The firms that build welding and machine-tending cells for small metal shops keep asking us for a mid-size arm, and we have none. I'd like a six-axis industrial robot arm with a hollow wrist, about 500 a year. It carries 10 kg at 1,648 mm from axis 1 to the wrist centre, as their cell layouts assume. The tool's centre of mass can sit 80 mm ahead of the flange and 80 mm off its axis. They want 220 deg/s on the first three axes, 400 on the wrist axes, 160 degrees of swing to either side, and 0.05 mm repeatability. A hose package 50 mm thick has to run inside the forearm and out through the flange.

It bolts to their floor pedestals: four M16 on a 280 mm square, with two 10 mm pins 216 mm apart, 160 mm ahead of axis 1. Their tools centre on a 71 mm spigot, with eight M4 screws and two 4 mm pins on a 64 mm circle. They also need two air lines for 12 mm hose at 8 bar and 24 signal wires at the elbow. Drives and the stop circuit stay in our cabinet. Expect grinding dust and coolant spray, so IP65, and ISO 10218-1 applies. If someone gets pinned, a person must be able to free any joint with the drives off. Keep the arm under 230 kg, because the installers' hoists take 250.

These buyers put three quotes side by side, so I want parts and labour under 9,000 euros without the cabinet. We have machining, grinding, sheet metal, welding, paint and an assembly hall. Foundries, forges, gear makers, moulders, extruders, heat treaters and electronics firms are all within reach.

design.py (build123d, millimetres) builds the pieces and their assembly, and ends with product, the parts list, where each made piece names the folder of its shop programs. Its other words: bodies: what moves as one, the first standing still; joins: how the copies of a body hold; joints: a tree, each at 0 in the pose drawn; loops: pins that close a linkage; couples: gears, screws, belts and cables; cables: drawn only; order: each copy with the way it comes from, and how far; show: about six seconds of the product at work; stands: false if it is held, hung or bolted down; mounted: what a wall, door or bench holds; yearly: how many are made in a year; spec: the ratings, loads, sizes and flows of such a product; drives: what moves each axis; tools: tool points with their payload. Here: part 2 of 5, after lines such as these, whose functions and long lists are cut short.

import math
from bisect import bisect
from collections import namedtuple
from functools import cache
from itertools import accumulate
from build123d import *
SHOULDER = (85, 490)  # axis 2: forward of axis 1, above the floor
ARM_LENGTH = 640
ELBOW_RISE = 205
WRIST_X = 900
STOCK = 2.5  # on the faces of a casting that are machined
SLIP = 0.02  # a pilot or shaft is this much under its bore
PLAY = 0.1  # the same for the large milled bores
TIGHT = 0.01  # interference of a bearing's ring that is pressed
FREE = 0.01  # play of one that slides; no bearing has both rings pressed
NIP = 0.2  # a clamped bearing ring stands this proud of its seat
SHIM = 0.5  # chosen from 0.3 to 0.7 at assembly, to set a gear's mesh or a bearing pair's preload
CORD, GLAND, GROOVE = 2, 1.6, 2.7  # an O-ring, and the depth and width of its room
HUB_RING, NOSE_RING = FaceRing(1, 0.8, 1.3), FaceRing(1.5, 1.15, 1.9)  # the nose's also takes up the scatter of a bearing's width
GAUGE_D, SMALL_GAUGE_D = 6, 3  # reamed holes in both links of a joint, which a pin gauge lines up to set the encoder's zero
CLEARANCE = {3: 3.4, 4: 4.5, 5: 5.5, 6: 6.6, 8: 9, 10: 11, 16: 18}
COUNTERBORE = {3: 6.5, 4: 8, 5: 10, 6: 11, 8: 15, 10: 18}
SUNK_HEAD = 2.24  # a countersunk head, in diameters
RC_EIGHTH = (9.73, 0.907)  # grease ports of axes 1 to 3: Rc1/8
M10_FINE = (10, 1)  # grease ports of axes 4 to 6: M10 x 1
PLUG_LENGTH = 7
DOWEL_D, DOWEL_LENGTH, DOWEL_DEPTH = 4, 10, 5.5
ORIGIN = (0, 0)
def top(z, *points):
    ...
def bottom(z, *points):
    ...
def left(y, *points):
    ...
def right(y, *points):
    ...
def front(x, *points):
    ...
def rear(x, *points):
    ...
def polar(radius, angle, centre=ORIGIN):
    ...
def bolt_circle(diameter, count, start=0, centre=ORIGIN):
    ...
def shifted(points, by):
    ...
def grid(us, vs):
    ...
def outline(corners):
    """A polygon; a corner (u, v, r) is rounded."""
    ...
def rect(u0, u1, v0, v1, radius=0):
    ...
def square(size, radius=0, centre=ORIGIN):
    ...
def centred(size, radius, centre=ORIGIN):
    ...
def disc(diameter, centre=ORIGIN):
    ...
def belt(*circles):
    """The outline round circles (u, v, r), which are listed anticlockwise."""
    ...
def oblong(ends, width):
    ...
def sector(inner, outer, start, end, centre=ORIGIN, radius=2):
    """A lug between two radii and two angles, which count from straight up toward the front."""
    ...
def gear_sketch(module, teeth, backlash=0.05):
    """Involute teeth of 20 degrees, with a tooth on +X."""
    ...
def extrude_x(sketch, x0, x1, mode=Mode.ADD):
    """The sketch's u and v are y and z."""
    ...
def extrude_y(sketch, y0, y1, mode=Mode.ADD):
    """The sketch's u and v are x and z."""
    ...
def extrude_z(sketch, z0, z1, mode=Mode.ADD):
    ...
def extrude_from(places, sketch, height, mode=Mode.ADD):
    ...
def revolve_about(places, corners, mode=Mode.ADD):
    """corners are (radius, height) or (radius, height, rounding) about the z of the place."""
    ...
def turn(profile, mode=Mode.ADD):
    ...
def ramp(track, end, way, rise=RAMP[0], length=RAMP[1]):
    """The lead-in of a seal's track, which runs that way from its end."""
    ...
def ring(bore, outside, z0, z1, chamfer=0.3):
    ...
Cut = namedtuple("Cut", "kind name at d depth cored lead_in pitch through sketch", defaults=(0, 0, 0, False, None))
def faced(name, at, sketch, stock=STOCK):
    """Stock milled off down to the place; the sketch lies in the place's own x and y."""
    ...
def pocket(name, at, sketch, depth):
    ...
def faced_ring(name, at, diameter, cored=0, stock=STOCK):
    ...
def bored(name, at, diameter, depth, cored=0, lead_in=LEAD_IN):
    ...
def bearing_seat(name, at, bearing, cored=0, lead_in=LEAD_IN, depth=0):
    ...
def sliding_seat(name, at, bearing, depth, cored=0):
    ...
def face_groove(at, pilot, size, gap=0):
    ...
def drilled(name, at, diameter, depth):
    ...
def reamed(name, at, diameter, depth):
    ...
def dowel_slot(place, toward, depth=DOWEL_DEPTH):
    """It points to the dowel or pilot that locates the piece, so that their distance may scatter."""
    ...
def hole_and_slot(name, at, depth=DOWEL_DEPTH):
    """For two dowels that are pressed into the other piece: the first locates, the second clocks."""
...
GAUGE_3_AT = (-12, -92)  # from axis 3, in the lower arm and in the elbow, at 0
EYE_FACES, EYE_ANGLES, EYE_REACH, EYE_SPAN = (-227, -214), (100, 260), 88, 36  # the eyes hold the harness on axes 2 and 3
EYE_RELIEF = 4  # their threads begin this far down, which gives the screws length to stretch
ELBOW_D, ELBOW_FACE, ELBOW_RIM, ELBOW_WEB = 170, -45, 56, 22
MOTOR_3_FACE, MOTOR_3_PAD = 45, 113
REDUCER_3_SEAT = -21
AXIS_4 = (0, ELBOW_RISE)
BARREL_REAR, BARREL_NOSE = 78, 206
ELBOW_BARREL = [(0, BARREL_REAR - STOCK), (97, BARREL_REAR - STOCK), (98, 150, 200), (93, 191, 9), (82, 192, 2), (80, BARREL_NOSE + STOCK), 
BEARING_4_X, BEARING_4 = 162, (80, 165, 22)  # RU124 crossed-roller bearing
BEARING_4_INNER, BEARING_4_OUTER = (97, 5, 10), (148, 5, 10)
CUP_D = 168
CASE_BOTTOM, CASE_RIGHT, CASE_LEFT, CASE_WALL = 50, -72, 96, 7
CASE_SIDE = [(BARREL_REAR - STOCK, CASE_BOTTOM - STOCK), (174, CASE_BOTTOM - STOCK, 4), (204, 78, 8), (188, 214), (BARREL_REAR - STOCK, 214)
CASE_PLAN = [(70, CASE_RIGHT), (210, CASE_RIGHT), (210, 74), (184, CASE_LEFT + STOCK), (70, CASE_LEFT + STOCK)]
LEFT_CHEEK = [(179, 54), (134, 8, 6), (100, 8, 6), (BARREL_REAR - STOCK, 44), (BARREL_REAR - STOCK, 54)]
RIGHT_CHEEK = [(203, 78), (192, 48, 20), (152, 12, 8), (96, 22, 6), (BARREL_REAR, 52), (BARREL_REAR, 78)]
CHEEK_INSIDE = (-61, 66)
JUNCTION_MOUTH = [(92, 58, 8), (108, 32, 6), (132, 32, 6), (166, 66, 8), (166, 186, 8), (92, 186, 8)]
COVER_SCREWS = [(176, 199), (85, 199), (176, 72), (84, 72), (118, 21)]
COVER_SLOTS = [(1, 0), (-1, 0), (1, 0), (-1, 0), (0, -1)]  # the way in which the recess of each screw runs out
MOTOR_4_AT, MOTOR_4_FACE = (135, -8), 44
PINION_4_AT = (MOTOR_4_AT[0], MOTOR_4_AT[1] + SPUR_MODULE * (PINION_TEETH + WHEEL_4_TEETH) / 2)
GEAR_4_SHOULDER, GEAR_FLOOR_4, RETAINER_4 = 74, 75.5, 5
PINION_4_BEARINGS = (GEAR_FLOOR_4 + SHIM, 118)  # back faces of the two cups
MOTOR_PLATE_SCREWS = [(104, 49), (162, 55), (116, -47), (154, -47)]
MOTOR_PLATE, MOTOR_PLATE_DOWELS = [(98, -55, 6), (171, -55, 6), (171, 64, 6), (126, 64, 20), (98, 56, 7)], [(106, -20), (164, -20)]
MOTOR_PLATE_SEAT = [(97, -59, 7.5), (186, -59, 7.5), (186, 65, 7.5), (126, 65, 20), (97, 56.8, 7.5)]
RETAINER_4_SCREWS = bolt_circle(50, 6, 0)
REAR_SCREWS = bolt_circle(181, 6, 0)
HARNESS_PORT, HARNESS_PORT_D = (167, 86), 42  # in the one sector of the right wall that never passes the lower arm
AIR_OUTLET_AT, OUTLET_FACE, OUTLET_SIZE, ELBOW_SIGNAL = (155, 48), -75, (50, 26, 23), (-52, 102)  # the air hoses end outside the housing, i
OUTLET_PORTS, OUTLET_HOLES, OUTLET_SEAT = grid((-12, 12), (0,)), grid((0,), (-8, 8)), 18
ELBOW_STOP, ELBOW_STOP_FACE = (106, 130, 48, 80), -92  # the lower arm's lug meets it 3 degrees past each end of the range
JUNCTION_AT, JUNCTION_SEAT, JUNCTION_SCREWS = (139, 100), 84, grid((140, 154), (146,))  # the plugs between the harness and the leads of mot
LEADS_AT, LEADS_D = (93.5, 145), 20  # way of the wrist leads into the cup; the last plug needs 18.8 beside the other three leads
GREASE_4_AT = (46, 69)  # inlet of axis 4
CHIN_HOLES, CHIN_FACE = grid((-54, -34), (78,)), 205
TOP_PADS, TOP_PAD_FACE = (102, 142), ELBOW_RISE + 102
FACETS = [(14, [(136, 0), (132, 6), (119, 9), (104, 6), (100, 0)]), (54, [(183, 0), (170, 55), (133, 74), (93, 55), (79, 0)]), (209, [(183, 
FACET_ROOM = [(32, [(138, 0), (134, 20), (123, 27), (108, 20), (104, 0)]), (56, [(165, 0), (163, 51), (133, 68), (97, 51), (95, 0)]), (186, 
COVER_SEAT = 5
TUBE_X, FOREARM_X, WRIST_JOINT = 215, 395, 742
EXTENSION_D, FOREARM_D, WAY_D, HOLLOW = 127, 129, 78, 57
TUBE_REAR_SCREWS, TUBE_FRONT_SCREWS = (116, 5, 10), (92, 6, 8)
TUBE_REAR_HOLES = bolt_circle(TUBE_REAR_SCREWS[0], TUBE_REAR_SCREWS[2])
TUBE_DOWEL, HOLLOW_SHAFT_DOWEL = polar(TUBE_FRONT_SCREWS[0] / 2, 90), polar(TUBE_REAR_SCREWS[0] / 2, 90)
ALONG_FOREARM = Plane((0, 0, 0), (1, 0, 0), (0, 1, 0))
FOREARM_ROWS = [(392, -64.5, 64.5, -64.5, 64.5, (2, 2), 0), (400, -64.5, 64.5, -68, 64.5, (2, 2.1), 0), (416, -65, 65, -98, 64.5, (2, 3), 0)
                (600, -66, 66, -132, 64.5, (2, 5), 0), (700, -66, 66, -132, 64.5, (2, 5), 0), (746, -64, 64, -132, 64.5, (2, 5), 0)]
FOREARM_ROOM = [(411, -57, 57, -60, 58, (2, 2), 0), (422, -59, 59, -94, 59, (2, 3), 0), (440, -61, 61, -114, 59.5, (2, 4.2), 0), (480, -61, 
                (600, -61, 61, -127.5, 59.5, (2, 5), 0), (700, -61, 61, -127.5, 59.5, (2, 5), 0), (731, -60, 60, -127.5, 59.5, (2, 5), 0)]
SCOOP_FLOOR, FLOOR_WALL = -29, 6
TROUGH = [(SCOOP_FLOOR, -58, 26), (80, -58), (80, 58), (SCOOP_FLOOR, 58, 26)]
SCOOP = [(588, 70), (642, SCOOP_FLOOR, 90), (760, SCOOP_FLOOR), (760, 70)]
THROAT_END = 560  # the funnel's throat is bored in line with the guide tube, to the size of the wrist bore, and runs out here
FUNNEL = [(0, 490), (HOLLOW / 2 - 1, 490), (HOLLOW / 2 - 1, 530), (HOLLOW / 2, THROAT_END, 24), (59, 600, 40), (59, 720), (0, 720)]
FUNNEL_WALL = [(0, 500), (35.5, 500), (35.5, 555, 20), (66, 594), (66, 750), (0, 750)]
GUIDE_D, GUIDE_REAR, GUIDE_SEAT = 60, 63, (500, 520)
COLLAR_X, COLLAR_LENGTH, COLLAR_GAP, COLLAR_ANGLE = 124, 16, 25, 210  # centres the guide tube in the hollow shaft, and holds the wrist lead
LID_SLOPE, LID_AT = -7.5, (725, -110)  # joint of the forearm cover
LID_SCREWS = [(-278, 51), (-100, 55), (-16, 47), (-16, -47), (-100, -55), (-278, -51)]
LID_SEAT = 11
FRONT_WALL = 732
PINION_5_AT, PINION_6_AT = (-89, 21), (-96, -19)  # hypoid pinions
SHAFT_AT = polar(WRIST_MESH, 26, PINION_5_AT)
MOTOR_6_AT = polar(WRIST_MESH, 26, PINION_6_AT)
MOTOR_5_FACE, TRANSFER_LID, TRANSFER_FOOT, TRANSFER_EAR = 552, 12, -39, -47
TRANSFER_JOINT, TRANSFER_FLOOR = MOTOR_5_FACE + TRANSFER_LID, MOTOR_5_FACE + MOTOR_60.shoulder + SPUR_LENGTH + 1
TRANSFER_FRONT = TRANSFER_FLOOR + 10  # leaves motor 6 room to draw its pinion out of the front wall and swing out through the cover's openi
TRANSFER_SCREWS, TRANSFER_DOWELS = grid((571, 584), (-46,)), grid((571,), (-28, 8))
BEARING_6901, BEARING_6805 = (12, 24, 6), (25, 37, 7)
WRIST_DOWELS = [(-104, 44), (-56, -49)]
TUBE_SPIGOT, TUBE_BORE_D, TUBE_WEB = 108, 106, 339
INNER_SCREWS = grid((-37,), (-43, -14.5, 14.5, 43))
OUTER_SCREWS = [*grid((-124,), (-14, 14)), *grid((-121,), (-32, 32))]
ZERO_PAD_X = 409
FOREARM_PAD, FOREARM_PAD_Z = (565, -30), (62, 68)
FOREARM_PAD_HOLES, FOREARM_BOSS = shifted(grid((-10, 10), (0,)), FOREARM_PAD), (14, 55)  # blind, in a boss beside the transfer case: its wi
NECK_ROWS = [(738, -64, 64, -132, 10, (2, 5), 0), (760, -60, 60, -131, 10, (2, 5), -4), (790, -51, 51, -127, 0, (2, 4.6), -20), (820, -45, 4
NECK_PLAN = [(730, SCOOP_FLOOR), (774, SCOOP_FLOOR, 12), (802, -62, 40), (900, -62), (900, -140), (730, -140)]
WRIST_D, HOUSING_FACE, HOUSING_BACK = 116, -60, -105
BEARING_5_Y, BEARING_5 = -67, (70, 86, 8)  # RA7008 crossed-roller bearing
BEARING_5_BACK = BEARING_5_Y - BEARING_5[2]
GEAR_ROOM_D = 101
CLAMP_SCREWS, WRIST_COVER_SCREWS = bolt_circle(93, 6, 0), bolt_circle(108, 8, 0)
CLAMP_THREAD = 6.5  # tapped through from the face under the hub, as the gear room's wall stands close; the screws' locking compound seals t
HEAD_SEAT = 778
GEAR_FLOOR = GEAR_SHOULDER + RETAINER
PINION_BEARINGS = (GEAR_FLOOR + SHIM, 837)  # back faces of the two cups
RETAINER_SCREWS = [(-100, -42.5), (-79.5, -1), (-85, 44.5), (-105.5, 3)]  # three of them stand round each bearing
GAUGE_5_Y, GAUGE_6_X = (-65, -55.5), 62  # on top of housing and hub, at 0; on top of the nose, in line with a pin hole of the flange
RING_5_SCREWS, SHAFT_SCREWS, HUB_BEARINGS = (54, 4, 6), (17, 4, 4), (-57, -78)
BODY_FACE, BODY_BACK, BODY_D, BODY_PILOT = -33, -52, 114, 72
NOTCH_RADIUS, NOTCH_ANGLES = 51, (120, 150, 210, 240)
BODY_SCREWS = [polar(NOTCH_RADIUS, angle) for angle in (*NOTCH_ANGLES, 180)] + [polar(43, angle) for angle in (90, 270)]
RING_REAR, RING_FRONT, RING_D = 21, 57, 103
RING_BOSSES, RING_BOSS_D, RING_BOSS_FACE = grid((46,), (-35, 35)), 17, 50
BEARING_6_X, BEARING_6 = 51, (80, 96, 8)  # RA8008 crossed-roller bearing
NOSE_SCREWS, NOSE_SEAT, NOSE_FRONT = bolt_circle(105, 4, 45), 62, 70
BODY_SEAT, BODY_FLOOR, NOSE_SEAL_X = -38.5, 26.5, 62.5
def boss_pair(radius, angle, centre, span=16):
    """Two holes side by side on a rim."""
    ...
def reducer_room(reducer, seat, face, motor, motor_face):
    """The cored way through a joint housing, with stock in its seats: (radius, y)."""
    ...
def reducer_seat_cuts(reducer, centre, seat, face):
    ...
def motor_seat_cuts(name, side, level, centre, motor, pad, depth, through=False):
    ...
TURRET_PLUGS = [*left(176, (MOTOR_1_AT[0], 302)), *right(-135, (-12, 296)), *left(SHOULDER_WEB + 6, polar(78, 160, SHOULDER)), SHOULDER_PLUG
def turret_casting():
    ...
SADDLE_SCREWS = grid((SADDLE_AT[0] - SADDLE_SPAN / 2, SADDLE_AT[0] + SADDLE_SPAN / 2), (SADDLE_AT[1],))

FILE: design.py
def turret_cuts():
    return [
        faced_ring("underside", bottom(TURRET_BOTTOM), 400, 190),
        bored("reducer 1 pilot", bottom(TURRET_BOTTOM), REDUCER_1.body, 26, 190, 1),
        faced_ring("centre boss", bottom(CENTRE_BEARING_Z), 114, 82),
        sliding_seat("centre bearing seat", bottom(CENTRE_BEARING_Z), CENTRE_BEARING, CENTRE_BEARING[2], 56),
        bored("room for the inner ring", bottom(CENTRE_BEARING_Z + CENTRE_BEARING[2]), 84, 1, 56, 0),
        bored("seal seat", bottom(CENTRE_BEARING_Z + CENTRE_BEARING[2] + 1), *TUBE_SEAL[1:], 56),
        bored("seat of the harness bush", bottom(CENTRE_BEARING_Z + 18), TUBE_WAY, CENTRE_BOSS_TOP - CENTRE_BEARING_Z - 17, 56, 0),
        reamed("gauge hole of axis 1", bottom(TURRET_BOTTOM, GAUGE_1_AT), GAUGE_D, RIM_TOP - TURRET_BOTTOM + 1),
        tapped("reducer 1 screws", bottom(TURRET_BOTTOM, *holes_of(REDUCER_1.case_screws)), 8, 16),
        *motor_seat_cuts("motor 1", top, MOTOR_1_FACE, MOTOR_1_AT, MOTOR_130, rect(*MOTOR_1_FACED), MOTOR_1_PAD_HEIGHT, True),
        tapped("cable clamp holes", top(MOTOR_1_FACE, *CLAMP_HOLES), 6, 10),
        faced("cable saddle seat", top(SADDLE_SEAT, SADDLE_AT), rect(-52, 52, -17, 9, 11)),
        tapped("cable saddle screws", top(SADDLE_SEAT, *SADDLE_SCREWS), 5, 10),
        faced_ring("face of the upright", right(SHOULDER_FACE, SHOULDER), SHOULDER_D + 1, REDUCER_2.flange - 8, STOCK + 1),
        *reducer_seat_cuts(REDUCER_2, SHOULDER, REDUCER_2_SEAT, SHOULDER_FACE),
        reamed("gauge hole of axis 2", right(SHOULDER_FACE + 3, polar(GAUGE_2_RADIUS, 90 - GAUGE_2_ANGLES[0], SHOULDER)), GAUGE_D, 30),
        tapped("right forklift holes", right(-FORK_LUG_FACE, *grid(FORK_LUGS, (FORK_HOLE_Z,))), 12, 20),
        *motor_seat_cuts("motor 2", left, MOTOR_2_FACE, SHOULDER, MOTOR_130, flipped(square(MOTOR_2_PAD + 8, 16, SHOULDER)), 14),
        tapped("left forklift holes", left(FORK_LUG_FACE, *grid(FORK_LUGS, (FORK_HOLE_Z,))), 12, 20),
        tapped("accessory holes", left(SHOULDER_RIM + 1, *(p for radius, angle in RIM_BOSSES for p in boss_pair(radius, angle, SHOULDER))), 6, 10),
        *(cut for plug, depth in zip(TURRET_PLUGS, (20, 24, 25, 35)) for cut in grease_port(plug, RC_EIGHTH, depth)),
    ]


def grease_port(place, thread, depth):
    return [tapped("grease port", [place], thread, PLUG_LENGTH + 3), drilled("grease way", [place], 6, depth)]


def make_turret():
    with BuildPart() as part:
        add(turret_casting())
        machine(turret_cuts())
    return part.part


def eye_screws(hub):
    return [polar(math.hypot(EYE_REACH, EYE_SPAN / 2), EYE_ANGLES[hub.z > 0] + way * math.degrees(math.atan2(EYE_SPAN / 2, EYE_REACH)), (0, hub.z)) for way in (1, -1)]


def pad_holes(centre):
    return grid((centre[0] - 22, centre[0] + 22), (centre[1],))


@cache
def arm_casting():
    with BuildPart() as casting:
        add(sculpted(ARM_ROWS, ALONG_ARM, 40))
        for hub in ARM_HUBS:
            revolve_about(left(0, (0, hub.z)), [(0, hub.face + STOCK), (hub.d / 2, hub.face + STOCK), (hub.d / 2, hub.face - 30, 100), (hub.root / 2, -134), (0, -134)])
        for z, (inner, outer, start, end), face in ARM_STOPS:
            loft([Plane.XZ.offset(-y) * sector(inner - 12, outer + grow, start - grow / 2, end + grow / 2, (0, z), 4) for y, grow in ((-135, 10), (face, 0))])
        extrude_y(rect(-2, 22, 88, 114, 3), -120, -58)  # zero mark of axis 2
        extrude_y(rect(-22, -2, ARM_LENGTH - 99, ARM_LENGTH - 74, 3), -120, -56)  # zero mark of axis 3
        extrude_y(disc(20, GAUGE_HOLDER_AT), -120, GAUGE_HOLDER_FACE)
        for centre in ARM_PADS:
            extrude_y(oblong(pad_holes(centre), 26), ARM_PAD_FACE, -200)
        add(sculpted(inset(ARM_ROWS[4:-4], ARM_WALL), ALONG_ARM), mode=Mode.SUBTRACT)
        for centre in ARM_PADS:
            extrude_y(oblong(pad_holes(centre), 18), ARM_PAD_FACE + 2, -212)
        for hub, face in zip(ARM_HUBS, EYE_FACES):
            extrude_y(oblong(eye_screws(hub), 16), face - STOCK, face + 22)
            r = hub.recess / 2
            revolve_about(left(0, (0, hub.z)), [(0, hub.seat - STOCK), (r, hub.seat - STOCK, 4), (r + 3, -240), (0, -240)], Mode.SUBTRACT)
            extrude_y(disc(hub.reducer.output - 2 * STOCK, (0, hub.z)), hub.face - OUTPUT_PILOT + STOCK, 0, Mode.SUBTRACT)
    return casting.part


def arm_cuts():
    cuts = []
    for hub, eye_face, axis in zip(ARM_HUBS, EYE_FACES, (2, 3)):
        size, holes = hub.reducer.output_screws[1], holes_of(hub.reducer.output_screws, (0, hub.z))
        cuts += [
            faced_ring(f"hub face of axis {axis}", left(hub.face, (0, hub.z)), hub.d + 2, hub.reducer.output - 8),
            bored(f"reducer {axis} seat", left(hub.face, (0, hub.z)), hub.reducer.output, OUTPUT_PILOT, 0, 1),
            drilled(f"reducer {axis} screw holes", left(hub.face - OUTPUT_PILOT, *holes), CLEARANCE[size], hub.face - OUTPUT_PILOT - hub.seat + 4),
            spot_faced(f"reducer {axis} screw seats", right(hub.seat, *holes), COUNTERBORE[size], STOCK + 1),
            faced("cable eye seat", right(eye_face), oblong(eye_screws(hub), 22)),
            spot_faced("cable eye screw relief", right(eye_face + EYE_RELIEF, *eye_screws(hub)), CLEARANCE[5], EYE_RELIEF),
            tapped("cable eye screws", right(eye_face + EYE_RELIEF, *eye_screws(hub)), 5, 11),
        ]
    return cuts + [
        tapped("accessory holes", right(ARM_PAD_FACE, *(p for centre in ARM_PADS for p in pad_holes(centre))), 6, 12),
        tapped("gauge holder screw", left(GAUGE_HOLDER_FACE, GAUGE_HOLDER_AT), 6, 10),
        reamed("gauge hole of axis 2", left(-58, polar(GAUGE_2_RADIUS, 90 - GAUGE_2_ANGLES[1])), GAUGE_D, 10),
        reamed("gauge hole of axis 3", left(-56, *shifted([GAUGE_3_AT], (0, ARM_LENGTH))), GAUGE_D, 10),
        spot_faced("bare seat of the earth lug", right(ARM_HUBS[0].seat), 34, STOCK + 1),
        tapped("earth screw", right(ARM_HUBS[0].seat), 5, 11),
    ]


def make_lower_arm():
    with BuildPart() as part:
        add(arm_casting())
        machine(arm_cuts())
    return part.part


BARREL_PLUG = Plane((134, 0, ELBOW_RISE), (1, 0, 0), (0, *polar(1, 39))).offset(94)
ELBOW_PLUGS = [*left(ELBOW_WEB + 8, polar(66, 180), polar(66, 270)), BARREL_PLUG, *front(204, GREASE_4_AT)]
ELBOW_BOSSES = [(70, 0), (73, 80), (73, 290)]
GEAR_ROOM_4 = ((*PINION_4_AT, 31), (*MOTOR_4_AT, 17))
# Each plug passes, with its latch, beside the motor's other lead: that takes 17.7 for motor 4, whose hole lies under the motor plate, and 22.4 for motor 3.
LEAD_HOLES, LEAD_4_D, LEAD_3_D = {"motor 4": (128, 34), "motor 3": (79, 90)}, 20, 24


@cache
def elbow_casting():
    barrel_wall = [(0, 60), (91, 60), (91, 200), (0, 200)]
    roof = GEAR_FLOOR_4 + 9
    with BuildPart() as room:  # the dry junction room under the barrel
        extrude_y(outline([(BARREL_REAR + CASE_WALL, 61, 5), (175, 61, 5), (196, 82, 5), (184, 180), (BARREL_REAR + CASE_WALL, 180)]), CASE_RIGHT + CASE_WALL, CASE_LEFT - 16)
        extrude_y(outline(JUNCTION_MOUTH), CHEEK_INSIDE[1] + CASE_WALL, CASE_LEFT + 10)
        revolve_about(front(0, AXIS_4), barrel_wall, Mode.SUBTRACT)
        extrude_z(belt(*((u, v, r + 6) for u, v, r in GEAR_ROOM_4)), 0, roof, Mode.SUBTRACT)
        extrude_z(disc(60, PINION_4_AT), 0, 150, Mode.SUBTRACT)
        extrude_x(disc(18, GREASE_4_AT), 140, 210, Mode.SUBTRACT)
        extrude_y(rect(128, 200, 137, 160, 4), 50, JUNCTION_SEAT + STOCK, Mode.SUBTRACT)
        extrude_x(disc(28, ELBOW_SIGNAL), BARREL_REAR, BARREL_REAR + BULKHEAD_THREAD, Mode.SUBTRACT)
        for screw in MOTOR_PLATE_SCREWS:
            extrude_z(disc(14, screw), 0, 68, Mode.SUBTRACT)
    with BuildPart() as casting:
        extrude_y(outline(CASE_SIDE), CASE_RIGHT, CASE_LEFT + STOCK)
        extrude_z(outline(CASE_PLAN), 0, 220, Mode.INTERSECT)
        extrude_x(rect(-100, 0, 170, 220), 0, 220, Mode.SUBTRACT)
        revolve_about(front(0, AXIS_4), ELBOW_BARREL)
        extrude_y(outline(LEFT_CHEEK), CHEEK_INSIDE[1], CASE_LEFT + STOCK)
        extrude_y(outline(RIGHT_CHEEK), CASE_RIGHT + 0.5, CHEEK_INSIDE[0])
        # housing of axis 3, with its rim and motor pad
        extrude_y(disc(ELBOW_D), ELBOW_FACE - STOCK, ELBOW_RIM)
        extrude_y(outline([(40, 20), (84, 4), (92, 46), (92, 84), (66, 72, 20), (40, 72)]), ELBOW_FACE + 1, ELBOW_RIM - 1)
        loft([Plane.XY.offset(-44) * rect(67, 72.5, 52, 56), Plane.XY.offset(12) * rect(84, 134, 68, 86)])
        loft([Plane.XY.offset(-30) * rect(74, 79.5, 48, 62), Plane.XY.offset(50) * rect(80, 90, 50, 76)])
        extrude_y(disc(ELBOW_D - 16), ELBOW_WEB, ELBOW_RIM + 2, Mode.SUBTRACT)
        extrude_y(square(MOTOR_3_PAD, 13), ELBOW_WEB - 1, MOTOR_3_FACE + STOCK)
        for radius, angle in ELBOW_BOSSES:
            extrude_y(oblong(boss_pair(radius, angle, ORIGIN), 15), ELBOW_WEB - 1, ELBOW_RIM + 1)
        for plug in ELBOW_PLUGS[:2]:
            extrude_from([plug], disc(18), -10)
        extrude_from(ELBOW_PLUGS[3:], disc(18), -18)
        # accessory pads, and the zero mark of axis 4
        for x in TOP_PADS:
            extrude_z(oblong(grid((x,), (-22, 22)), 20), ELBOW_RISE + 86, TOP_PAD_FACE)
        extrude_y(oblong(grid((130,), (ELBOW_RISE - 16, ELBOW_RISE + 16)), 24), -101, -86)
        extrude_x(rect(72, 94, ELBOW_RISE - 20, ELBOW_RISE + 20, 3), 176, 203)
        extrude_x(rect(83, 95, ELBOW_RISE - 2.5, ELBOW_RISE + 2.5), 199, 204, Mode.SUBTRACT)
        extrude_x(oblong(grid((86,), (88, 110)), 16), 184, 200)
        extrude_y(centred((38, 28), 6, AIR_OUTLET_AT), OUTLET_FACE - STOCK, CASE_RIGHT + 2)
        extrude_y(sector(*ELBOW_STOP, ORIGIN, 3), ELBOW_STOP_FACE, CHEEK_INSIDE[0] - 1)
        extrude_y(centred((16, 20), 3, (GAUGE_3_AT[0], GAUGE_3_AT[1] + 3)), ELBOW_FACE + 1, ELBOW_FACE + 13)  # zero mark of axis 3
        extrude_from([BARREL_PLUG], disc(18), 10, Mode.SUBTRACT)
        extrude_y(disc(HARNESS_PORT_D - 2 * STOCK, HARNESS_PORT), CASE_RIGHT - 1, CHEEK_INSIDE[0], Mode.SUBTRACT)
        add(room.part, mode=Mode.SUBTRACT)
        extrude_x(oblong(CHIN_HOLES, 14), CHIN_FACE - 15, CHIN_FACE)
        revolve_about(front(0, AXIS_4), [(0, 60), (CUP_D / 2 - STOCK, 60), (CUP_D / 2 - STOCK, 114), (CUP_D / 2 + 1, 118), (CUP_D / 2 + 1, BEARING_4_X - 6), (BEARING_4[1] / 2 - STOCK, BEARING_4_X - 2),
                                         (BEARING_4[1] / 2 - STOCK, BEARING_4_X + BEARING_4[2] - STOCK), (64, BEARING_4_X + BEARING_4[2] - STOCK), (64, 220), (0, 220)], Mode.SUBTRACT)
        revolve_about(left(0), reducer_room(REDUCER_3, REDUCER_3_SEAT, ELBOW_FACE, MOTOR_110, MOTOR_3_FACE), Mode.SUBTRACT)
        extrude_z(belt(*((u, v, r - STOCK) for u, v, r in GEAR_ROOM_4)), 30, GEAR_FLOOR_4 - STOCK, Mode.SUBTRACT)
        extrude_z(disc(36, PINION_4_AT), 30, 150, Mode.SUBTRACT)
    return casting.part


def flipped(sketch):
    """A sketch as it lies on a face that is seen from the other side: bottom, left or rear."""
    return sketch.rotate(Axis.X, 180)

def elbow_cuts():
    seat = BEARING_4_X + BEARING_4[2]
    return [
        faced_ring("rear face", rear(BARREL_REAR, AXIS_4), 200, CUP_D - 8),
        bored("cup pilot", rear(BARREL_REAR, AXIS_4), CUP_D, 40, CUP_D - 2 * STOCK, 1),
        bored("bearing seat", rear(BEARING_4_X - 6, AXIS_4), BEARING_4[1] + PLAY, seat - BEARING_4_X + 6, 126, 0),
        bored("way for the hollow shaft", rear(seat, AXIS_4), 134, BARREL_NOSE - NOSE_SEAL[2] + 1 - seat, 126),
        tapped("bearing screws", rear(seat, *holes_of(BEARING_4_OUTER, AXIS_4)), 5, 11),
        tapped("rear cover screws", rear(BARREL_REAR, *shifted(REAR_SCREWS, AXIS_4)), 5, 14),
        bored("hole for the leads of motor 3", rear(BARREL_REAR - STOCK, LEAD_HOLES["motor 3"]), LEAD_3_D, 20, 0, 0),
        spot_faced("signal socket seat", rear(BARREL_REAR, ELBOW_SIGNAL), 30, STOCK),
        tapped("signal socket", rear(BARREL_REAR, ELBOW_SIGNAL), M20_FINE, BULKHEAD_THREAD, True),
        faced_ring("nose", front(BARREL_NOSE, AXIS_4), 166, 126),
        bored("seal seat", front(BARREL_NOSE, AXIS_4), *NOSE_SEAL[1:], 126),
        tapped("zero gauge holes", front(203, *grid((85,), (ELBOW_RISE - 11, ELBOW_RISE + 11))), 5, 8),
        tapped("front accessory holes", front(200, *grid((86,), (88, 110))), 6, 10),
        tapped("lower accessory holes", front(CHIN_FACE, *CHIN_HOLES), 5, 8),
        faced_ring("face of axis 3", right(ELBOW_FACE), ELBOW_D + 2, REDUCER_3.flange - 8),
        *reducer_seat_cuts(REDUCER_3, ORIGIN, REDUCER_3_SEAT, ELBOW_FACE),
        faced("outlet seat", right(OUTLET_FACE), centred((46, 36), 8, AIR_OUTLET_AT)),
        tapped("air outlet screws", right(OUTLET_FACE, *shifted(OUTLET_HOLES, AIR_OUTLET_AT)), 4, 8.5),
        reamed("gauge hole of axis 3", right(ELBOW_FACE + 1, GAUGE_3_AT), GAUGE_D, 13),
        bored("harness port", right(CASE_RIGHT, HARNESS_PORT), HARNESS_PORT_D, CASE_WALL + 1, HARNESS_PORT_D - 2 * STOCK),
        tapped("side accessory holes", right(-101, *grid((130,), (ELBOW_RISE - 16, ELBOW_RISE + 16))), 6, 10),
        *motor_seat_cuts("motor 3", left, MOTOR_3_FACE, ORIGIN, MOTOR_110, square(MOTOR_3_PAD + 4, 16), 15),
        faced("cover face", left(CASE_LEFT), flipped(rect(66, 196, -6, 232, 12))),
        tapped("cover screws", left(CASE_LEFT, *COVER_SCREWS), 4, 9),
        faced("junction block seat", left(JUNCTION_SEAT), flipped(rect(131, 163, 128, 156, 5.5))),
        tapped("junction block screws", left(JUNCTION_SEAT, *JUNCTION_SCREWS), 4, 8.5),
        bored("hole for the wrist leads", left(CASE_LEFT, LEADS_AT), LEADS_D, 52, 0, 0),
        bored("hole for the leads of motor 4", left(CASE_LEFT, LEAD_HOLES["motor 4"]), LEAD_4_D, CASE_LEFT - CHEEK_INSIDE[1] + 1, 0, 0),
        tapped("rim accessory holes", left(ELBOW_RIM + 1, *(p for radius, angle in ELBOW_BOSSES for p in boss_pair(radius, angle, ORIGIN))), 5, 10),
        faced("motor plate seat", bottom(CASE_BOTTOM), flipped(outline(MOTOR_PLATE_SEAT))),
        pocket("spur gear room", bottom(CASE_BOTTOM), flipped(belt(*GEAR_ROOM_4)), GEAR_FLOOR_4 - CASE_BOTTOM),
        sliding_seat("pinion bearing seat", bottom(GEAR_FLOOR_4, PINION_4_AT), BEARING_32004, PINION_4_BEARINGS[1] + SHIM - GEAR_FLOOR_4, 36),
        tapped("retainer screws", bottom(GEAR_FLOOR_4, *shifted(RETAINER_4_SCREWS, PINION_4_AT)), 4, 12.5),
        reamed("motor plate dowels", bottom(CASE_BOTTOM, *MOTOR_PLATE_DOWELS), DOWEL_D, DOWEL_DEPTH),
        tapped("motor plate screws", bottom(CASE_BOTTOM, *MOTOR_PLATE_SCREWS), 5, 12),
        tapped("top accessory holes", top(TOP_PAD_FACE, *grid(TOP_PADS, (-22, 22))), 8, 10),
        *(cut for plug in ELBOW_PLUGS[:2] for cut in grease_port(plug, RC_EIGHTH, 28)),
        tapped("grease port", [BARREL_PLUG], M10_FINE, 10, True),
        *grease_port(ELBOW_PLUGS[3], M10_FINE, 46),
    ]


def make_elbow_housing():
    with BuildPart() as part:
        add(elbow_casting())
        machine(elbow_cuts())
    return part.part


def screw_recess(screw, run_out, width):
    return oblong([screw, (screw[0] + 14 * run_out[0], screw[1] + 14 * run_out[1])], width)


@cache
def elbow_cover_casting(rapping=0):
    """Rapping the pattern widens the casting a little."""
    section = lambda z, points: Plane.XY.offset(z) * outline([(points[0][0], -6), *points[1:-1], (points[-1][0], -6)])
    with BuildPart() as casting:
        loft([Plane.XY.offset(z) * outline([(p[0][0] + rapping, -STOCK), (p[0][0] + rapping, 0), *p[1:-1], (p[-1][0] - rapping, 0), (p[-1][0] - rapping, -STOCK)]) for z, p in FACETS], ruled=True)
        loft([section(*row) for row in FACET_ROOM], ruled=True, mode=Mode.SUBTRACT)
        for screw, run_out in zip(COVER_SCREWS, COVER_SLOTS):
            extrude_y(screw_recess(screw, run_out, 13), COVER_SEAT + STOCK, 80, Mode.SUBTRACT)
    return casting.part


def elbow_cover_cuts():
    return [
        faced("joint face", right(0), rect(70, 192, 0, 220, 12)),
        drilled("screw holes", right(0, *COVER_SCREWS), CLEARANCE[4], COVER_SEAT + 1),
        *(faced("screw seat", left(COVER_SEAT), flipped(screw_recess(screw, run_out, 12))) for screw, run_out in zip(COVER_SCREWS, COVER_SLOTS)),
    ]


def make_elbow_cover():
    with BuildPart() as part:
        add(elbow_cover_casting())
        machine(elbow_cover_cuts())
    return part.part


LID_PLANE = Plane((*LID_AT, 0), (*polar(1, LID_SLOPE), 0), (*polar(1, LID_SLOPE - 90), 0))


def on_lid(height, *points):
    return [LID_PLANE.shift_origin(LID_PLANE.from_local_coords((*point, 0))).offset(height) for point in points or [ORIGIN]]


@cache
def forearm_shell():
    """Forearm and cover as one body."""
    beside_floor = rect(400, 760, SCOOP_FLOOR - FLOOR_WALL, 80)
    with BuildPart() as funnel_wall:
        revolve_about(front(0), FUNNEL_WALL)
        extrude_z(rect(596, 760, -80, 80), -80, 80)
        extrude_z(beside_floor, -80, 80, Mode.INTERSECT)
    with BuildPart() as room:
        add(sculpted(FOREARM_ROOM, ALONG_FOREARM))
        add(funnel_wall.part, mode=Mode.SUBTRACT)
        extrude_z(rect(LID_AT[0] - 9, 760, -140, LID_AT[1] + 7), -80, 80, Mode.SUBTRACT)  # front end of the cover, and its ledge
        for u, v in LID_SCREWS:
            extrude_from(on_lid(-16, (u, v + math.copysign(6, v))), rect(-6, 6, -12, 12, 5), 16 + LID_SEAT + 40, Mode.SUBTRACT)
    with BuildPart() as funnel:
        revolve_about(front(0), FUNNEL)
        extrude_x(outline(TROUGH), 480, 740, Mode.INTERSECT)
    with BuildPart() as shell:
        add(sculpted(FOREARM_ROWS, ALONG_FOREARM))
        extrude_z(outline(SCOOP), -80, 80, Mode.SUBTRACT)
        add(funnel.part, mode=Mode.SUBTRACT)
        add(room.part, mode=Mode.SUBTRACT)
    return shell.part


def lid_area(end):
    return rect(-345, end, -95, 95, 12)


@cache
def forearm_casting():
    with BuildPart() as casting:
        add(forearm_shell())
        extrude_from(on_lid(STOCK), lid_area(1), 90, Mode.SUBTRACT)
        extrude_x(disc(WAY_D), 380, 420, Mode.SUBTRACT)
        extrude_y(rect(ZERO_PAD_X - 10, ZERO_PAD_X + 10, -23, 23, 4), 59, 68)  # zero mark of axis 4
        extrude_y(rect(ZERO_PAD_X - 12, ZERO_PAD_X + 12, -2.5, 2.5), 65, 69, Mode.SUBTRACT)
        extrude_z(rect(FOREARM_PAD[0] - 19, FOREARM_PAD[0] + 19, FOREARM_PAD[1] - 25, FOREARM_PAD[1] + 25, 8), *FOREARM_PAD_Z)
        extrude_z(oblong(FOREARM_PAD_HOLES, FOREARM_BOSS[0]), FOREARM_BOSS[1], FOREARM_PAD_Z[1] - 4)
        extrude_y(rect(TRANSFER_JOINT - 1, TRANSFER_FRONT + 3, -62, 16, 1), TRANSFER_FOOT - STOCK, SCOOP_FLOOR - 2)  # seat of the transfer case
        extrude_y(oblong(TRANSFER_SCREWS, 13), TRANSFER_FOOT, SCOOP_FLOOR + 4)
        extrude_x(disc(MOTOR_60.pilot - 2 * STOCK, MOTOR_6_AT), FRONT_WALL - 5, 760, Mode.SUBTRACT)
    return casting.part


def forearm_cuts():
    wall = WRIST_JOINT - FRONT_WALL
    return [
        faced_ring("rear face", rear(FOREARM_X), FOREARM_D + 8, WAY_D - 2, 3),
        bored("seat of the tube", rear(FOREARM_X), TUBE_SPIGOT, 4, WAY_D - 2),
        bored("guide tube seat", rear(GUIDE_SEAT[0]), GUIDE_D + PLAY, GUIDE_SEAT[1] - GUIDE_SEAT[0], HOLLOW - 2, 0),
        Cut("deep bore", "throat of the funnel", rear(GUIDE_SEAT[1]), HOLLOW, THROAT_END - GUIDE_SEAT[1], HOLLOW - 2),
        tapped("tube screws", rear(FOREARM_X + 4, *holes_of(TUBE_FRONT_SCREWS)), 6, 12, True),
        reamed("tube dowel", rear(FOREARM_X + 4, TUBE_DOWEL), DOWEL_D, DOWEL_DEPTH),
        faced("front face", front(WRIST_JOINT), rect(-144, -16, -78, 78, 12), 4),
        bored("motor 6 pilot", front(WRIST_JOINT, MOTOR_6_AT), MOTOR_60.pilot, wall + 2, MOTOR_60.pilot - 2 * STOCK, 0),
        Cut("back face", "motor 6 seat", front(FRONT_WALL, MOTOR_6_AT), 45, 4, sketch=square(70, 22.5)),
        bearing_seat("drive shaft bearing seat", front(WRIST_JOINT, SHAFT_AT), BEARING_6901),
        bored("drive shaft seal seat", front(WRIST_JOINT - BEARING_6901[2], SHAFT_AT), SHAFT_SEAL[1], wall + 2 - BEARING_6901[2], 0, 0.3),
        tapped("motor 6 screws", front(WRIST_JOINT, *motor_holes(MOTOR_60, MOTOR_6_AT)), 4, wall, True),
        tapped("wrist screws", front(WRIST_JOINT, *INNER_SCREWS[::3], *OUTER_SCREWS), 5, wall + 0.5),
        tapped("wrist screws beside motor 6", front(WRIST_JOINT, *INNER_SCREWS[1:3]), 5, wall, True),
        reamed("wrist dowels", front(WRIST_JOINT, *WRIST_DOWELS), DOWEL_D, DOWEL_DEPTH),
        faced("seat of the transfer case", right(TRANSFER_FOOT), rect(TRANSFER_JOINT - 7, TRANSFER_FRONT + 9, -55, 24, 8)),
        tapped("transfer case screws", right(TRANSFER_FOOT, *TRANSFER_SCREWS), 5, 9.5),
        reamed("transfer case dowels", right(TRANSFER_FOOT, *TRANSFER_DOWELS), DOWEL_D, DOWEL_DEPTH),
        tapped("zero gauge holes", left(68, *grid((ZERO_PAD_X,), (-14, 14))), 5, 5),
        tapped("accessory holes", top(FOREARM_PAD_Z[1], *FOREARM_PAD_HOLES), 6, 7),
        faced("cover face", on_lid(0), lid_area(0)),
        tapped("cover screws", on_lid(0, *LID_SCREWS), 4, 10),
    ]


def make_forearm():
    with BuildPart() as part:
        add(forearm_casting())
        machine(forearm_cuts())
    return part.part


@cache
def forearm_cover_casting():
    """Lies on its joint face."""
    with BuildPart() as casting:
        add(LID_PLANE.offset(GASKET).location.inverse() * forearm_shell())
        extrude_z(lid_area(-1.5), -STOCK, 90, Mode.INTERSECT)
    return casting.part


def forearm_cover_cuts():
    return [
        faced("joint face", bottom(0), lid_area(12)),
        drilled("screw holes", bottom(0, *LID_SCREWS), CLEARANCE[4], LID_SEAT + 1),
        *(faced("screw seat", top(LID_SEAT), screw_recess((u, v), (0, math.copysign(1, v)), COUNTERBORE[4] + 0.5), height) for (u, v), height in zip(LID_SCREWS, (34, 18, 12, 12, 18, 34))),
    ]


def make_forearm_cover():
    with BuildPart() as part:
        add(forearm_cover_casting())
        machine(forearm_cover_cuts())
    return part.part


AXIS_5 = (WRIST_X, 0)
HYPOID_PINIONS = (PINION_5_AT, PINION_6_AT)
WRIST_GEAR_ROOM = ((*PINION_6_AT, 20.5), (*RETAINER_SCREWS[0], 7.5), (*MOTOR_6_AT, 15), (*SHAFT_AT, 15), (*RETAINER_SCREWS[2], 7.5), (*PINION_5_AT, 20.5))
SPUR_PLUG = right(-130, (753, 0))  # its grease goes on through the pinion bearings to the outlets of the hypoid room
WRIST_PLUG_AT = (WRIST_X, -88)  # beyond the ends of the holes for the cover's screws
WRIST_PLUGS = [*top(WRIST_D / 2, WRIST_PLUG_AT), *bottom(-WRIST_D / 2, WRIST_PLUG_AT)]


@cache
def wrist_housing_casting():
    seat = BEARING_5_BACK + NIP
    with BuildPart() as casting:
        add(sculpted(NECK_ROWS, ALONG_FOREARM, 16))
        extrude_z(outline(NECK_PLAN), -80, 80, Mode.INTERSECT)
        extrude_y(disc(WRIST_D, AXIS_5), HOUSING_BACK - STOCK, HOUSING_FACE + STOCK)
        extrude_y(disc(WRIST_D + 1, AXIS_5), -140, HOUSING_BACK - STOCK, Mode.SUBTRACT)
        revolve_about(left(0, AXIS_5), [(0, -120), (GEAR_ROOM_D / 2 - STOCK, -120), (GEAR_ROOM_D / 2 - STOCK, seat - STOCK), (38, seat - STOCK), (38, -50), (0, -50)], Mode.SUBTRACT)
        extrude_x(belt(*((u, v, r - STOCK) for u, v, r in WRIST_GEAR_ROOM)), 730, GEAR_FLOOR - STOCK, Mode.SUBTRACT)
        for at in HYPOID_PINIONS:
            extrude_x(disc(BEARING_30202[1] - 2 * STOCK - 1, at), 730, PINION_BEARINGS[1] - STOCK, Mode.SUBTRACT)
    return casting.part


def wrist_housing_cuts():
    seat, end = BEARING_5_BACK + NIP, PINION_BEARINGS[1] + SHIM
    clamp_screws = left(seat + CLAMP_THREAD, *shifted(CLAMP_SCREWS, AXIS_5))
    return [
        faced("rear face", rear(WRIST_JOINT), rect(-144, -16, -78, 78, 12), 4),
        pocket("spur gear room", rear(WRIST_JOINT), flipped(belt(*WRIST_GEAR_ROOM)), GEAR_FLOOR - WRIST_JOINT),
        sliding_seat("pinion bearing seats", rear(GEAR_FLOOR, *HYPOID_PINIONS), BEARING_30202, end - GEAR_FLOOR),
        spot_faced("room for the cages", rear(PINION_BEARINGS[1] + CAGE_ROOM, *HYPOID_PINIONS), CUP_SHOULDER[BEARING_30202], CAGE_ROOM - SHIM),
        *(drilled(f"way for pinion {axis}", rear(end, at), HYPOID[axis].neck + room, 26) for axis, at, room in zip((5, 6), HYPOID_PINIONS, (4, 1))),
        tapped("retainer screws", rear(GEAR_FLOOR, *RETAINER_SCREWS), 5, 11.5),
        drilled("screw holes", rear(WRIST_JOINT, *INNER_SCREWS, *OUTER_SCREWS), CLEARANCE[5], HEAD_SEAT - WRIST_JOINT + 1),
        *hole_and_slot("dowel", rear(WRIST_JOINT, *WRIST_DOWELS)),
        faced_ring("cover seat", right(HOUSING_BACK, AXIS_5), WRIST_D + 2, GEAR_ROOM_D - 8, 16),
        bored("gear room", right(HOUSING_BACK, AXIS_5), GEAR_ROOM_D, seat - HOUSING_BACK, 74),
        bored("bearing seat", right(seat, AXIS_5), BEARING_5[1], BEARING_5[2] - NIP, 74),
        bored("way for the hub", right(BEARING_5_Y, AXIS_5), 81, 11, 74, 0),
        tapped("cover screws", right(HOUSING_BACK, *shifted(WRIST_COVER_SCREWS, AXIS_5)), 3, 8),
        faced_ring("inner face", left(HOUSING_FACE, AXIS_5), WRIST_D + 4, 78),
        bored("seal seat", left(HOUSING_FACE, AXIS_5), *HUB_SEAL[1:], 80),
        spot_faced("tap clearance", clamp_screws, CLEARANCE[3], HOUSING_FACE - seat - CLAMP_THREAD),
        tapped("clamp ring screws", clamp_screws, 3, CLAMP_THREAD, True),
        spot_faced("inner screw seats", front(HEAD_SEAT, *INNER_SCREWS), COUNTERBORE[5], 18),
        spot_faced("outer screw seats", front(HEAD_SEAT, *OUTER_SCREWS), COUNTERBORE[5], 66),
        *(tapped("grease port", [plug], M10_FINE, 8, True) for plug in WRIST_PLUGS),
        spot_faced("grease port seat", SPUR_PLUG, 14, STOCK),
        *grease_port(SPUR_PLUG[0], M10_FINE, 20),
        reamed("gauge hole", top(WRIST_D / 2, (WRIST_X, GAUGE_5_Y[0])), SMALL_GAUGE_D, 5),
    ]


def make_wrist_housing():
    with BuildPart() as part:
        add(wrist_housing_casting())
        machine(wrist_housing_cuts())
    return part.part


def ring_outline():
    """Round, with four flats."""
    return (disc(BODY_D - 1) & square(RING_D)).face()


@cache
def wrist_body_casting():
    with BuildPart() as casting:
        extrude_x(ring_outline(), RING_REAR, RING_FRONT + STOCK)
        fillet(casting.edges().group_by(Axis.X)[0], 4)
        revolve_about(left(0), [(0, BODY_BACK - STOCK), (BODY_D / 2, BODY_BACK - STOCK), (BODY_D / 2, BODY_FACE, 3), (0, BODY_FACE)])
        for boss in RING_BOSSES:
            revolve_about(left(0, boss), [(0, 24), (RING_BOSS_D / 2, 24), (RING_BOSS_D / 2, RING_BOSS_FACE, 2), (0, RING_BOSS_FACE)])
        for angle in NOTCH_ANGLES:
            extrude_y(oblong([polar(NOTCH_RADIUS, angle), polar(BODY_D, angle)], 11), BODY_SEAT + 1.5, BODY_FACE + 1, Mode.SUBTRACT)
        revolve_about(front(0), [(0, 10), (29, 10), (29, 29), (43.5, 29), (43.5, 70), (0, 70)], Mode.SUBTRACT)
        extrude_y(disc(67), -60, -39, Mode.SUBTRACT)
    return casting.part


def wrist_body_cuts():
    return [
        faced_ring("joint face", right(BODY_BACK), BODY_D + 3, 64),
        bored("room for the bevel gear", right(BODY_BACK), BODY_PILOT, 15.5),
        face_groove(right(BODY_BACK), BODY_PILOT, HUB_RING),
        drilled("screw holes", right(BODY_BACK, *BODY_SCREWS), CLEARANCE[4], BODY_SEAT - BODY_BACK + 1),
        faced_ring("front face", front(RING_FRONT), 120, 84),
        bored("bearing seat", front(RING_FRONT), BEARING_6[1], RING_FRONT - BEARING_6_X, 85),
        bored("room for the bevel ring", front(BEARING_6_X), 92, BEARING_6_X - BODY_FLOOR, 56, 0),
        bored("seal seat", front(BODY_FLOOR), *REAR_SEAL[1:], 56),
        bored("way for the tool lines", front(BODY_FLOOR - REAR_SEAL[2]), 64, 2.5, 56, 0),
        tapped("nose screws", front(RING_FRONT, *NOSE_SCREWS), 3, 8.5),
        spot_faced("screw seats", left(BODY_SEAT, *BODY_SCREWS), COUNTERBORE[4], BODY_FACE - BODY_SEAT),
    ]


def make_wrist_body():
    with BuildPart() as part:
        add(wrist_body_casting())
        machine(wrist_body_cuts())
    return part.part


# ================================================================ turned pieces: profiles of (diameter, z, chamfer)
def groove(bore, middle):
    """For an O-ring that seals in that bore: root diameter, and both flanks."""
    return bore - 2 * GLAND, middle - GROOVE / 2, middle + GROOVE / 2


def turned(profile, cuts=(), o_ring=None):
    with BuildPart() as part:
        turn(profile)
        if o_ring:
            root, low, high = groove(*o_ring)
            turn(ring(root, o_ring[0], low, high, 0), Mode.SUBTRACT)
        machine(cuts)
    return part.part


CABLE_TUBE = [(TUBE_BORE, DECK[0] - TUBE_FLANGE, 1.5), (96, DECK[0] - TUBE_FLANGE, 0.5), (96, DECK[0], 0.5), (TUBE_PILOT - SLIP, DECK[0]), (TUBE_PILOT - SLIP, DECK[1] - 2, 0.5), (TUBE_D, DECK[1] - 2), *ramp(TUBE_D, TUBE_TOP, -1)[::-1], (TUBE_BORE, TUBE_TOP, 1)]


def cable_tube_cuts():
    return [drilled("screw holes", bottom(DECK[0] - TUBE_FLANGE, *TUBE_SCREWS), CLEARANCE[5], TUBE_FLANGE + 1)]


def make_cable_tube():
    return turned(CABLE_TUBE, cable_tube_cuts(), (TUBE_PILOT, TUBE_O_RING))


def tip_d(module, teeth):
    return module * (teeth + 2)


def gear(profile, module, teeth, cuts=(), bore=None):
    """A turned blank with its teeth, its holes and the broached section of its bore."""
    low, high = min(p[1] for p in profile), max(p[1] for p in profile)
    with BuildPart() as part:
        turn(profile)
        extrude_z(disc(tip_d(module, teeth) + 2) - gear_sketch(module, teeth), low, high, Mode.SUBTRACT)
        if bore:
            extrude_z(bore, low, high, Mode.SUBTRACT)
        machine(cuts)
    return part.part


def keyway(shaft):
    width, _, depth = KEYS[shaft]
    return rect(0, shaft / 2 + depth, -width / 2, width / 2)


CENTRE_BORE, CENTRE_PILOT = 63, 72
CENTRE_WHEEL = [(CENTRE_PILOT, CENTRE_TEETH_Z[0], 0.5), (tip_d(CENTRE_MODULE, CENTRE_TEETH), CENTRE_TEETH_Z[0], 0.5), (tip_d(CENTRE_MODULE, CENTRE_TEETH), CENTRE_TEETH_Z[1], 0.5), (74, CENTRE_TEETH_Z[1]), (74, CENTRE_BEARING_Z),
                (CENTRE_BEARING[0] + TIGHT, CENTRE_BEARING_Z), (CENTRE_BEARING[0] + TIGHT, CENTRE_BEARING_Z + CENTRE_BEARING[2], 0.5), (CENTRE_BORE, CENTRE_BEARING_Z + CENTRE_BEARING[2], 0.5), (CENTRE_BORE, CENTRE_TEETH_Z[0] + 4), (CENTRE_PILOT, CENTRE_TEETH_Z[0] + 4)]
CENTRE_SEAT = CENTRE_TEETH_Z[1] - 6


def centre_wheel_cuts():
    return [
        spot_faced("screw seats", top(CENTRE_SEAT, *holes_of(CENTRE_SCREWS)), 9, CENTRE_TEETH_Z[1] - CENTRE_SEAT),
        drilled("screw holes", top(CENTRE_SEAT, *holes_of(CENTRE_SCREWS)), CLEARANCE[5], CENTRE_SEAT - CENTRE_TEETH_Z[0] + 1),
        drilled("lightening holes", top(CENTRE_TEETH_Z[1], *bolt_circle(136, 12)), 25, CENTRE_TEETH_Z[1] - CENTRE_TEETH_Z[0] + 1),
    ]


def make_centre_wheel():
    return gear(CENTRE_WHEEL, CENTRE_MODULE, CENTRE_TEETH, centre_wheel_cuts())


PINION_1_LENGTH, PINION_1_WIDTH = MOTOR_1_FACE - MOTOR_130.shoulder - CENTRE_TEETH_Z[0] + 1, 16
PINION_1 = [(MOTOR_130.shaft, 0, 0.5), (38, 0, 1), (38, PINION_1_LENGTH - PINION_1_WIDTH), (tip_d(CENTRE_MODULE, PINION_1_TEETH), PINION_1_LENGTH - PINION_1_WIDTH, 0.5), (tip_d(CENTRE_MODULE, PINION_1_TEETH), PINION_1_LENGTH, 0.5), (MOTOR_130.shaft, PINION_1_LENGTH, 0.5)]


def make_axis_1_pinion():
    return gear(PINION_1, CENTRE_MODULE, PINION_1_TEETH, bore=keyway(MOTOR_130.shaft))


def spur_profile(teeth):
    """From the nose, which bears on a shoulder or a bearing, to the face that takes the end washer."""
    tip = tip_d(SPUR_MODULE, teeth)
    return [(MOTOR_60.shaft, 0, 0.3), (SPUR_NOSE_D, 0, SPUR_NOSE_CHAMFER), (SPUR_NOSE_D, SPUR_NOSE), (tip, SPUR_NOSE, 0.3), (tip, SPUR_LENGTH, 0.3), (MOTOR_60.shaft, SPUR_LENGTH, 0.3)]


def make_spur_pinion():
    return gear(spur_profile(PINION_TEETH), SPUR_MODULE, PINION_TEETH, bore=keyway(MOTOR_60.shaft))


def make_wrist_wheel():
    return gear(spur_profile(WHEEL_TEETH), SPUR_MODULE, WHEEL_TEETH, bore=keyway(MOTOR_60.shaft))


def make_axis_4_wheel():
    return gear(spur_profile(WHEEL_4_TEETH), SPUR_MODULE, WHEEL_4_TEETH, bore=keyway(MOTOR_60.shaft))


TRANSFER_TEETH = (1, 1 + SPUR_WIDTH)
TRANSFER_WHEEL = [(MOTOR_60.shaft, 0, 0.3), (SPUR_NOSE_D, 0, SPUR_NOSE_CHAMFER), (SPUR_NOSE_D, TRANSFER_TEETH[0]), *((tip_d(SPUR_MODULE, WHEEL_TEETH), z, 0.3) for z in TRANSFER_TEETH),
                  (SPUR_NOSE_D, TRANSFER_TEETH[1]), (SPUR_NOSE_D, SPUR_LENGTH, 0.3), (MOTOR_60.shaft, SPUR_LENGTH, 0.3)]


def make_transfer_wheel():
    return gear(TRANSFER_WHEEL, SPUR_MODULE, WHEEL_TEETH, bore=keyway(MOTOR_60.shaft))


WASHER = 3
END_WASHER = [(CLEARANCE[4], 0), (16, 0, 0.3), (16, WASHER, 0.3), (CLEARANCE[4], WASHER, (SUNK_HEAD * 4 + 0.1 - CLEARANCE[4]) / 2)]

PINION_WASHER = [(CLEARANCE[6], 0), (32, 0, 0.3), (32, WASHER + 1.5, 0.3), (CLEARANCE[6], WASHER + 1.5, (SUNK_HEAD * 6 + 0.1 - CLEARANCE[6]) / 2)]


def make_end_washer():
    return turned(END_WASHER)


def make_pinion_washer():
    return turned(PINION_WASHER)


GEAR_SEAT = SPUR_LENGTH - 0.5
SHAFT_SPAN, SHAFT_BAR, SHAFT_TRACK = WRIST_JOINT - TRANSFER_FLOOR, 16, 14
# Both ends are alike: the end screw clamps the keyed gear and the bearing's inner ring against the shoulder.
SHAFT_END = [(0, -GEAR_SEAT), (MOTOR_60.shaft - SLIP, -GEAR_SEAT, 0.5), (MOTOR_60.shaft - SLIP, NIP), (BEARING_6901[0] - FREE, NIP, 0.3), (BEARING_6901[0] - FREE, BEARING_6901[2]),
             *ramp(SHAFT_SEAL[0], BEARING_6901[2], 1, 0.4, 1.5), (SHAFT_SEAL[0], SHAFT_TRACK), (SHAFT_BAR, SHAFT_TRACK + 1)]
DRIVE_SHAFT = [*SHAFT_END, *((d, SHAFT_SPAN - z, *chamfer) for d, z, *chamfer in SHAFT_END[::-1])]


def drive_shaft_cuts():
    return [*end_thread(MOTOR_60.shaft, -GEAR_SEAT, -1), *end_thread(MOTOR_60.shaft, SHAFT_SPAN + GEAR_SEAT, 1), *(key_seat(MOTOR_60.shaft, z) for z in (-GEAR_SEAT / 2, SHAFT_SPAN + GEAR_SEAT / 2))]


def make_drive_shaft():
    return turned(DRIVE_SHAFT, drive_shaft_cuts())


BEARING_4_FRONT = BEARING_4_X + BEARING_4[2]
SLEEVE_BORE, TUBE_PILOT_LENGTH, HOLLOW_SEAT, CUP_FLOOR = 75, 4, 205, 103
HOLLOW_SHAFT = [(SLEEVE_BORE, CUP_FLOOR, 0.5), *ramp(BEARING_4[0] - SLIP, CUP_FLOOR, 1), (BEARING_4[0] - SLIP, BEARING_4_FRONT), (112, BEARING_4_FRONT), (112, BEARING_4_FRONT + 2), *ramp(NOSE_SEAL[0], BEARING_4_FRONT + 2, 1), (NOSE_SEAL[0], BARREL_NOSE + 1.5),
                (142, BARREL_NOSE + 1.5, 0.5), (142, TUBE_X, 2), (TUBE_BORE_D - SLIP, TUBE_X), (TUBE_BORE_D - SLIP, TUBE_X + TUBE_PILOT_LENGTH, 0.5), (SLEEVE_BORE, TUBE_X + TUBE_PILOT_LENGTH, 1.5)]


def hollow_shaft_cuts():
    face, reach = TUBE_X + TUBE_PILOT_LENGTH, 20
    return [
        spot_faced("tap clearance", top(face - reach, *holes_of(BEARING_4_INNER)), 6, reach),
        tapped("ring gear screws", top(face - reach, *holes_of(BEARING_4_INNER)), 5, face - reach - BEARING_4_FRONT, True),
        drilled("tube screw holes", top(TUBE_X, *TUBE_REAR_HOLES), CLEARANCE[5], TUBE_X - HOLLOW_SEAT + 1),
        dowel_slot(*top(TUBE_X, HOLLOW_SHAFT_DOWEL, ORIGIN)),
        spot_faced("tube screw seats", bottom(HOLLOW_SEAT, *TUBE_REAR_HOLES), COUNTERBORE[5], HOLLOW_SEAT - BEARING_4_FRONT),
    ]


def make_hollow_shaft():
    return turned(HOLLOW_SHAFT, hollow_shaft_cuts())


TUBE_END = FOREARM_X + TUBE_PILOT_LENGTH
EXTENSION_TUBE = [(TUBE_BORE_D, TUBE_X, 0.6), (EXTENSION_D, TUBE_X, 0.5), (EXTENSION_D, FOREARM_X - 16), (FOREARM_D, FOREARM_X - 14), (FOREARM_D, FOREARM_X - 0.3, 0.5), (TUBE_SPIGOT - PLAY, FOREARM_X - 0.3),
                  (TUBE_SPIGOT - PLAY, TUBE_END, 0.5), (WAY_D, TUBE_END, 1), (WAY_D, TUBE_WEB, 1), (TUBE_BORE_D, TUBE_WEB)]


def extension_tube_cuts():
    return [
        tapped("hollow shaft screws", bottom(TUBE_X, *TUBE_REAR_HOLES), 5, 12),
        reamed("rear dowel", bottom(TUBE_X, HOLLOW_SHAFT_DOWEL), DOWEL_D, DOWEL_DEPTH),
        drilled("forearm screw holes", top(TUBE_END, *holes_of(TUBE_FRONT_SCREWS)), CLEARANCE[6], TUBE_END - TUBE_WEB + 1),
        reamed("front dowel", top(TUBE_END, TUBE_DOWEL), DOWEL_D, DOWEL_DEPTH),
    ]


def make_extension_tube():
    return turned(EXTENSION_TUBE, extension_tube_cuts())


CUP_FLANGE, CUP_O_RING, REAR_D = BARREL_REAR - 4, 107.5, 192
GEAR_CUP = [(160, CUP_FLANGE, 0.6), (REAR_D, CUP_FLANGE, 0.5), (REAR_D, BARREL_REAR, 0.5), (CUP_D - PLAY, BARREL_REAR), (CUP_D - PLAY, CUP_FLOOR + 9, 1), (90, CUP_FLOOR + 9, 0.5), (90, CUP_FLOOR + CUP_SEAL[2]),
            (CUP_SEAL[1], CUP_FLOOR + CUP_SEAL[2]), (CUP_SEAL[1], CUP_FLOOR, 0.6), (160, CUP_FLOOR)]


def gear_cup_cuts():
    return [
        drilled("screw holes", bottom(CUP_FLANGE, *REAR_SCREWS), CLEARANCE[5], 5),
        bored("hole for the wrist leads", front(72, (LEADS_AT[1] - ELBOW_RISE, LEADS_AT[0])), LEADS_D, 34, 0, 0),
    ]


def make_gear_cup():
    return turned(GEAR_CUP, gear_cup_cuts(), (CUP_D, CUP_O_RING))


REAR_FACE, REAR_BOSS, REAR_SEAL_SEAT = CUP_FLANGE - 4, CUP_FLANGE - 8, CUP_FLANGE - 0.5  # the seal goes in from outside and leaves the inner face flat for the leads
REAR_COVER = [(TUBE_SEAL[1], REAR_BOSS, 0.6), (84, REAR_BOSS, 1), (84, REAR_FACE), (REAR_D, REAR_FACE, 1.5), (REAR_D, CUP_FLANGE, 0.5), (160 - SLIP, CUP_FLANGE), (160 - SLIP, CUP_FLANGE + 1.5, 0.5),
              (GUIDE_D + 3, CUP_FLANGE + 1.5, 0.5), (GUIDE_D + 3, REAR_SEAL_SEAT), (TUBE_SEAL[1], REAR_SEAL_SEAT)]


def rear_cover_cuts():
    return [drilled("screw holes", bottom(REAR_FACE, *REAR_SCREWS), CLEARANCE[5], 5)]


def make_rear_cover():
    return turned(REAR_COVER, rear_cover_cuts())


GUIDE_LENGTH, GUIDE_RAMP, GUIDE_EDGE = GUIDE_SEAT[1] - 0.5 - GUIDE_REAR, (0.9, 3), 0.3
GUIDE_TUBE = [(HOLLOW, 0, GUIDE_EDGE), *ramp(GUIDE_D, 0, 1, *GUIDE_RAMP), *ramp(GUIDE_D, GUIDE_LENGTH, -1, *GUIDE_RAMP)[::-1], (HOLLOW, GUIDE_LENGTH, GUIDE_EDGE)]
TUBE_COLLAR = ring(GUIDE_D + PLAY / 2, SLEEVE_BORE - PLAY / 2, 0, COLLAR_LENGTH, 1)


def make_guide_tube():
    return turned(GUIDE_TUBE)


def tube_collar_cuts():
    return [pocket("gap for the wrist leads", front(SLEEVE_BORE / 2, (0, COLLAR_LENGTH / 2)), centred((COLLAR_GAP, COLLAR_LENGTH + 14), 6.5), 12)]


def make_tube_collar():
    return turned(TUBE_COLLAR, tube_collar_cuts())


HUB_FACE, HUB_PILOT, HUB_BORE = HUB_BEARINGS[0] + BEARING_6805[2], 42, BEARING_6805[1] - TIGHT
